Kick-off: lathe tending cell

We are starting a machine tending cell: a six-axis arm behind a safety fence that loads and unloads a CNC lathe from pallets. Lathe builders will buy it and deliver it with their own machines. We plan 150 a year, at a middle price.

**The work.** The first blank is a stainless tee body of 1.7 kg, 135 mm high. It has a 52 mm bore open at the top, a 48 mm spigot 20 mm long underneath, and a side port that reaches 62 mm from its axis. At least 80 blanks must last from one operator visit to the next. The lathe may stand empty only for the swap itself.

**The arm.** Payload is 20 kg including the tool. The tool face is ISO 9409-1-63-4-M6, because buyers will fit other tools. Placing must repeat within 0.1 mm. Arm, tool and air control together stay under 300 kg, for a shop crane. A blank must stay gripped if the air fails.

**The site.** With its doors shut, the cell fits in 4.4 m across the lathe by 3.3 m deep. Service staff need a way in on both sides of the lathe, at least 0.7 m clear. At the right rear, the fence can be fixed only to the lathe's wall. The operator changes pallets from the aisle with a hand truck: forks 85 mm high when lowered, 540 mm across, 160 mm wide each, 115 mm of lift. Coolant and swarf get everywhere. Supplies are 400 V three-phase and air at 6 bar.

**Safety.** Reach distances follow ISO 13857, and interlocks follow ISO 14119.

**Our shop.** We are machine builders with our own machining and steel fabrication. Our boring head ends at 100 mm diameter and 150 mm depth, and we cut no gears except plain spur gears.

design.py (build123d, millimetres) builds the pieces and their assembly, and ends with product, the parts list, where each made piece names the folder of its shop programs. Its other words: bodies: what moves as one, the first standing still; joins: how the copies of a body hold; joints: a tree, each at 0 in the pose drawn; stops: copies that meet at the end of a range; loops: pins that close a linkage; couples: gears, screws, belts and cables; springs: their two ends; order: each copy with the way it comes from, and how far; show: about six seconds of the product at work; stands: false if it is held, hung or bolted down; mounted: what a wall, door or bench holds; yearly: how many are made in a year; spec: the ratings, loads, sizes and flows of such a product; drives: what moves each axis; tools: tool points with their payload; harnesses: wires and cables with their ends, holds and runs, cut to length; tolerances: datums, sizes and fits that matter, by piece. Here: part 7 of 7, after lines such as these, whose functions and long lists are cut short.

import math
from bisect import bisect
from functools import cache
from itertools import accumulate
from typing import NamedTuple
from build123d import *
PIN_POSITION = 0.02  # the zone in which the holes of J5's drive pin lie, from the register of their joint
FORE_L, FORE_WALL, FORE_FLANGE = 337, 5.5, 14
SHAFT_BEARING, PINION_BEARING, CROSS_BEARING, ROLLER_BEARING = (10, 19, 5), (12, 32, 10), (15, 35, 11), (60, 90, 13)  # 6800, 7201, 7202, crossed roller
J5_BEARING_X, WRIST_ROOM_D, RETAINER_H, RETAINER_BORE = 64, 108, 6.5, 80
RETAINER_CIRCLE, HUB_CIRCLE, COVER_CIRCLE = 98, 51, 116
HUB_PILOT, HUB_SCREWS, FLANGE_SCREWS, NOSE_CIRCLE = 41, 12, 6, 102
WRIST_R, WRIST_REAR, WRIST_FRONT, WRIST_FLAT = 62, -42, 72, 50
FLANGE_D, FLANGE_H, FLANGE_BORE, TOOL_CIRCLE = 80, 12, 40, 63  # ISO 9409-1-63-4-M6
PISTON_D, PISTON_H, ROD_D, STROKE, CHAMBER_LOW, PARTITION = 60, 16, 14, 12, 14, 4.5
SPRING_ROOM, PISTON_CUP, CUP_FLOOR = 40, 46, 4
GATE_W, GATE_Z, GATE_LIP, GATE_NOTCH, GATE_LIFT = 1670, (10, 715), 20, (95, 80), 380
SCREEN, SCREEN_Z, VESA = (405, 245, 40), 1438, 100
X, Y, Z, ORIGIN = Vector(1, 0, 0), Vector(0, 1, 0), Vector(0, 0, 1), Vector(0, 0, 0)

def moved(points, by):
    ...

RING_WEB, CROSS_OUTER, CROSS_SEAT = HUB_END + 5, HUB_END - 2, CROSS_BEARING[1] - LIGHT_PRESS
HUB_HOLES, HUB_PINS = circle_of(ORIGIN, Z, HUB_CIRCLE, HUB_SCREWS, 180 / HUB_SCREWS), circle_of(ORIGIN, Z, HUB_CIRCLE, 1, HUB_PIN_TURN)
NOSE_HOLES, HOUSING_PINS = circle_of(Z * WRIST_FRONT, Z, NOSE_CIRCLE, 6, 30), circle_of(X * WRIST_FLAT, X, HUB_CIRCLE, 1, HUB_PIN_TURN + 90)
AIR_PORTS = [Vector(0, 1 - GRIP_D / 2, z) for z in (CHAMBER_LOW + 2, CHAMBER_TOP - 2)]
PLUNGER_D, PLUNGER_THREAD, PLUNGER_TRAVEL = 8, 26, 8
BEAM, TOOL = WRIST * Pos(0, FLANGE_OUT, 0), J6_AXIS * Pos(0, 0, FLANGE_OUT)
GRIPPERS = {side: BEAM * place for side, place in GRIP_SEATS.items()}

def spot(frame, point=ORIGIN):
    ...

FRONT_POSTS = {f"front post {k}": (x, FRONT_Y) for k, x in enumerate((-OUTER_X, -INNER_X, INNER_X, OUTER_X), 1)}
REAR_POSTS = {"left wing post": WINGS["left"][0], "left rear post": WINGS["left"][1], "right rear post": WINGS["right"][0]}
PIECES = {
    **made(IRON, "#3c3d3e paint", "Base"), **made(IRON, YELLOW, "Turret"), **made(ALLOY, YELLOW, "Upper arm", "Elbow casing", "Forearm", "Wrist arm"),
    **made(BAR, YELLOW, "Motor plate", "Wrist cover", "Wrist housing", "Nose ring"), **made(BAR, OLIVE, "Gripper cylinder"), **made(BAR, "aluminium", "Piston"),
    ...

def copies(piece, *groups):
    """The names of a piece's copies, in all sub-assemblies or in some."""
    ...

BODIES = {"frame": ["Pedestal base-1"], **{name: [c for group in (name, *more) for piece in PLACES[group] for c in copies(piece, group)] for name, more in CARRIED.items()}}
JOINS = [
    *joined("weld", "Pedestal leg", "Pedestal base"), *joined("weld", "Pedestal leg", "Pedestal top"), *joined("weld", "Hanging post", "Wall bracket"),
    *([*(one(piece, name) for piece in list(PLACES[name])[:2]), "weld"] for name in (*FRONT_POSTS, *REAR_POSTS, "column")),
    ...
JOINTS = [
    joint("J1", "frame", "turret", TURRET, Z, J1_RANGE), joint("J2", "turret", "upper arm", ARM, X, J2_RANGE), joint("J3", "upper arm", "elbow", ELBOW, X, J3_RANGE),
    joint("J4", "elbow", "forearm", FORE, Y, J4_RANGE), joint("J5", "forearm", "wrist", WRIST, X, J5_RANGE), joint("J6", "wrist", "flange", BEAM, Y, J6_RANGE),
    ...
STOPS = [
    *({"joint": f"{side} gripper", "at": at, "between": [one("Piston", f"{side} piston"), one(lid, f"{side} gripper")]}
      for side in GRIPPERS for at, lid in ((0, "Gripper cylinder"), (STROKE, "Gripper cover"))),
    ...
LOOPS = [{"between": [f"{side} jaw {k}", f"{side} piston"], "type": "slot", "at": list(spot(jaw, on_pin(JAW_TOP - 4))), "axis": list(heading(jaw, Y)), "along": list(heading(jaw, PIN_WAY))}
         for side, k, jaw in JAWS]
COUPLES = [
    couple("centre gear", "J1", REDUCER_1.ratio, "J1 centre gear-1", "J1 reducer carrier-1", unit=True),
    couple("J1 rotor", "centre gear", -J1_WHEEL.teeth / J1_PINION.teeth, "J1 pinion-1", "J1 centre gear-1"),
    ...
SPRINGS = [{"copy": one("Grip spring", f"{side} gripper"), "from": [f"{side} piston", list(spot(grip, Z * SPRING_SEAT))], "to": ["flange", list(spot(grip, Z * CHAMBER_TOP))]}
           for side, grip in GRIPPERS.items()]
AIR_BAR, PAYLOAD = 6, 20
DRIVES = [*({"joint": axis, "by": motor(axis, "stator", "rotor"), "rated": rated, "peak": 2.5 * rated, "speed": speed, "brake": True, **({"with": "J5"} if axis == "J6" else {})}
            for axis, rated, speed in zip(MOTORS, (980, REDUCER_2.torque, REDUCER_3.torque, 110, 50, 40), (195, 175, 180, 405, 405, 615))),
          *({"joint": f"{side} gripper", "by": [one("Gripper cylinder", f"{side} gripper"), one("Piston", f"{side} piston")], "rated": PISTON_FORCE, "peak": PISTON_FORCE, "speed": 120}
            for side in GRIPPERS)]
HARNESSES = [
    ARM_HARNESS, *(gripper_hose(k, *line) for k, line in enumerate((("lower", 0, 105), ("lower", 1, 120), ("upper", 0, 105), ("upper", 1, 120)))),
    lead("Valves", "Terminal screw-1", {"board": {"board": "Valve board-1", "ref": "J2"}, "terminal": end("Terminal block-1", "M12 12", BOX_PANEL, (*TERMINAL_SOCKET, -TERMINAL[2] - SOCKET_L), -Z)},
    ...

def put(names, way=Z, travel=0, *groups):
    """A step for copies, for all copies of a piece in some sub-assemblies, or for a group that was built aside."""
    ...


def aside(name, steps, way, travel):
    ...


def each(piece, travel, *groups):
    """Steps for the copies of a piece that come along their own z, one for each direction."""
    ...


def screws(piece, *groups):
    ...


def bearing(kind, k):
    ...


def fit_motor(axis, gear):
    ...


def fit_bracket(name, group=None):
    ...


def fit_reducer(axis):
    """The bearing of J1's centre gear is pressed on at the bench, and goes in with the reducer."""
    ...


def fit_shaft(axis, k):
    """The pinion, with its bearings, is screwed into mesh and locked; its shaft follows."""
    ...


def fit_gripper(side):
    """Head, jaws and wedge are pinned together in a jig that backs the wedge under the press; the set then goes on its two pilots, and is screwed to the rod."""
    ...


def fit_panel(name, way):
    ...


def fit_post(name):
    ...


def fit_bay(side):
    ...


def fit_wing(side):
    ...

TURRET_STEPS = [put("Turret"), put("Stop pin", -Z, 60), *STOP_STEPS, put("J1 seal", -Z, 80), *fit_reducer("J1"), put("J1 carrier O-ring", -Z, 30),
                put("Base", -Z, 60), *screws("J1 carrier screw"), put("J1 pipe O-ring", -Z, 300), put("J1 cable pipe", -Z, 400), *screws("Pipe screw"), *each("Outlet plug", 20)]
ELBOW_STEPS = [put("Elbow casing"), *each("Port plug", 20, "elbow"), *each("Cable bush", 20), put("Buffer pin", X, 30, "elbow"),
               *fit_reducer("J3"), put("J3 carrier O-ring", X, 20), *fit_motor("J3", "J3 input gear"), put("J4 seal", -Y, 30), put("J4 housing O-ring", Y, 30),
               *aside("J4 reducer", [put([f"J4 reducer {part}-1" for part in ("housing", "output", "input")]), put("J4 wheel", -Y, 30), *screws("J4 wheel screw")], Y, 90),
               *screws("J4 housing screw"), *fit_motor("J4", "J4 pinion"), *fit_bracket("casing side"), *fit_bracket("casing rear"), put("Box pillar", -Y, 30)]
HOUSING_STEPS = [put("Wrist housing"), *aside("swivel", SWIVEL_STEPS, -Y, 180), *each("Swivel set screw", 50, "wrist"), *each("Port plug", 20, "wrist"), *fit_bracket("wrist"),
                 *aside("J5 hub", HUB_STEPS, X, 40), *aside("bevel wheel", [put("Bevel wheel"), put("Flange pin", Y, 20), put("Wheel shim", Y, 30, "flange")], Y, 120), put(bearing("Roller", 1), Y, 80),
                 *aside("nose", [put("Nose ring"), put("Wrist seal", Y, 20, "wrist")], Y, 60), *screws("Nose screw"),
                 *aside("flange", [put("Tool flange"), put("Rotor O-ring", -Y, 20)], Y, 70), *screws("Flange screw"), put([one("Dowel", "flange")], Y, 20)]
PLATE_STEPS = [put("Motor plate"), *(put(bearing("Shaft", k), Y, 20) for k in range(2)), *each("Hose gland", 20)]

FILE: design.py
WRIST_STEPS = [put("Wrist arm"), put(bearing("Roller", 0), X, 70), put("J5 retainer", X, 60), *screws("Retainer screw"), put("Wrist seal", -X, 20, "wrist arm"),
               *aside("wrist housing", HOUSING_STEPS, -X, 60), put("Wheel shim", X, 60, "wrist"), put("J5 hypoid wheel", X, 60), put("Hub pin", X, 80), *screws("Hub screw"),
               put(copies("Shim")[1:], X, 60), put("J6 hypoid wheel", X, 60), *screws("J6 wheel screw"),
               *fit_shaft("J5", 0), *fit_shaft("J6", 1), put("Dowel sleeve", -Y, 20), put("Plate O-ring", -Y, 20), *aside("motor plate", PLATE_STEPS, -Y, 45), *screws("Motor plate screw"),
               *fit_motor("J5", "J5 motor gear"), *fit_motor("J6", "J6 motor gear"), *fit_bracket("forearm"),
               *aside("wrist cover", [put("Wrist cover"), put("Cover O-ring", -X, 15)], X, 20), *screws("Cover screw"), *each("Port plug", 20, "wrist arm")]
BOX_STEPS = [put("Box chassis"), put("Edge trim", -Y, 15), *each("Clinch nut", 15), put("Board standoff", X, 20), put("Valve board", -X, 20), *screws("Board screw"),
             put([c for piece in ("Terminal block", "Solenoid valve", "Gauge", "Regulator", "Pressure switch", "Throttle") for c in copies(piece)], X, 40), *screws("Terminal screw")]
PORT_STEPS = [put("Connector plate"), put(["Power socket-1", "Signal socket-1"], -Y, 30), put("Battery case", -Y, 80), *screws("Socket screw"), put(["Tool socket-1", "Air inlet-1"], -Y, 30),
              put("Bulkhead nut", Y, 30, "connector plate"), *screws("Earth screw"), *fit_bracket("base", "connector plate")]
ORDER = [
    put("Pedestal base"), put("Pedestal leg", Z, 30), put("Pedestal top", Z, 30), *aside("turret on its base", TURRET_STEPS, Z, 40), put("Foot washer", Z, 20), *screws("Foot bolt"),
    put("Cable plate spacer", Z, 20), put("Cable plate", Z, 20), *screws("Cable plate screw"),
    put("Grease nipple", Z, 20), *fit_bracket("turret rear"), *fit_bracket("turret side"), *fit_motor("J1", "J1 pinion"),
    *each("Port plug", 20, "turret"), *fit_reducer("J2"), put("J2 carrier O-ring", X, 20), *fit_motor("J2", "J2 input gear"),
    put("Upper arm", X, 30), *screws("J2 carrier screw"), *aside("elbow", ELBOW_STEPS, -X, 30), *screws("J3 carrier screw"),
    put("Grease plug", X, 90), *fit_bracket("shoulder"), *fit_bracket("elbow"),
    put("Dowel", Y, 20, "forearm"), *aside("forearm", [put("Forearm"), put("J4 cable pipe", -Y, 30), put("J4 pipe O-ring", -Y, 130)], Y, 130), put("J4 output screw", Y, FORE_L + 20),
    *aside("valve box", BOX_STEPS, -Y, 120), *screws("Box screw"), *aside("wrist", WRIST_STEPS, Y, 200), *screws("Wrist screw"), *aside("connector plate", PORT_STEPS, -Y, 170), *screws("Plate screw"),
    put("Tool adapter", Y, 40), *screws("Tool screw"), *each("Swivel set screw", 40, "flange"), put(copies("Dowel", "flange")[1:], Y, 20), put("Gripper beam", Y, 30), *screws("Beam screw"),
    *fit_gripper("upper"), *fit_gripper("lower"),
    *aside("hood", [put("Box hood"), *each("Breather", 20), *each("Bulkhead nut", 20, "valve box")], -Y, 200), *screws("Hood screw"),
    *(step for name in (*FRONT_POSTS, *REAR_POSTS, "hanging post") for step in fit_post(name)), put("Post plug", Z, 30), *fit_panel("centre panel", Y),
    *fit_post("column"), put("Column plug", Z, 30), put("Grommet", Y, 15), put("Drop arm", Z, 30), *screws("Drop arm screw"), put(["Screen case-1", "Screen glass-1"], -Y, 30), *screws("VESA screw"),
    *fit_bay("left"), *fit_bay("right"), *fit_wing("left"), *fit_wing("right"),
    put("Switch plate", -Y, 20, "stop station"), put(["Stop station-1", "Stop button-1", "Reset button-1"], -Y, 30), *screws("Switch screw", "stop station")]

SHOW = [{"move": {"J1": 60, "J2": 10, "J3": -25, "J4": 30, "J5": -30, "J6": 90}, "seconds": 1.2},
        {"move": {"J1": 100, "J2": -35, "J3": -30, "J4": 0, "J5": 65, "J6": 0}, "seconds": 1.2}, {"move": {"lower gripper": STROKE}, "seconds": 0.3},
        {"move": {"J1": 0, "J2": 0, "J3": 0, "J4": 0, "J5": 0, "J6": 0}, "seconds": 1.5}, {"move": {"J2": -20, "J3": 10, "J5": 10, "J6": 180, "upper gripper": STROKE}, "seconds": 1},
        {"move": {"right plunger": PLUNGER_TRAVEL}, "seconds": 0.2}, {"move": {"right gate": GATE_LIFT}, "seconds": 1}]

SPEC = {"grams": 1000 * (248 + 12 + 514), "mates": [["Tool flange-1", f"PCD {TOOL_CIRCLE}"], ["Screen case-1", f"VESA {VESA}"]],
        "loads": [{"on": "Tool flange-1", "newtons": 10 * PAYLOAD, "way": [0, 0, -1], "at": list(spot(TOOL))}, *({"in": name, "bar": AIR_BAR} for name in copies("Gripper cylinder"))],
        "flows": [{"of": "air", "bar": AIR_BAR, "in": list(spot(grip, AIR_PORTS[0] - Y * 10)), "out": list(spot(grip, (0, (PISTON_CUP + PISTON_D) / 4, AIR_PORTS[0].Z))), "bore": 2} for grip in GRIPPERS.values()]}


def pinned(face, register, holes):
    """Pin holes that go together with a register are held to it more closely than the rest."""
    return {"datums": [list(face), list(register)], "features": [{"at": list(at), "position": PIN_POSITION} for at in holes]}


TOLERANCES = {
    "J5 hub": pinned((ROLLER_BEARING[0] / 2 + 2, 0, WRIST_FLAT), (CROSS_SEAT / 2, 0, CROSS_OUTER - 2), moved(HUB_PINS, Z * J5_BEARING_X)),
    "Wrist housing": pinned((WRIST_FLAT, 0, HUB_CIRCLE), (WRIST_FLAT - 2, 0, HUB_PILOT / 2), moved(HOUSING_PINS, -X * 2))}

product = {
    "name": "Machine tending cell with a six-axis arm", "yearly": 150, "pieces": PIECES, "bodies": BODIES, "joins": JOINS, "joints": JOINTS, "stops": STOPS, "loops": LOOPS,
    "couples": COUPLES, "springs": SPRINGS, "drives": DRIVES, "tools": [{"on": "Tool flange-1", "at": list(spot(TOOL)), "payload_kg": PAYLOAD}], "harnesses": HARNESSES, "order": ORDER, "show": SHOW,
    # The floor holds these; the wall bracket is screwed to the lathe as well
    "spec": SPEC, "tolerances": TOLERANCES, "stands": False, "mounted": ["Pedestal base-1", *copies("Post foot"), *copies("Orange foot"), *copies("Pallet guide")]}
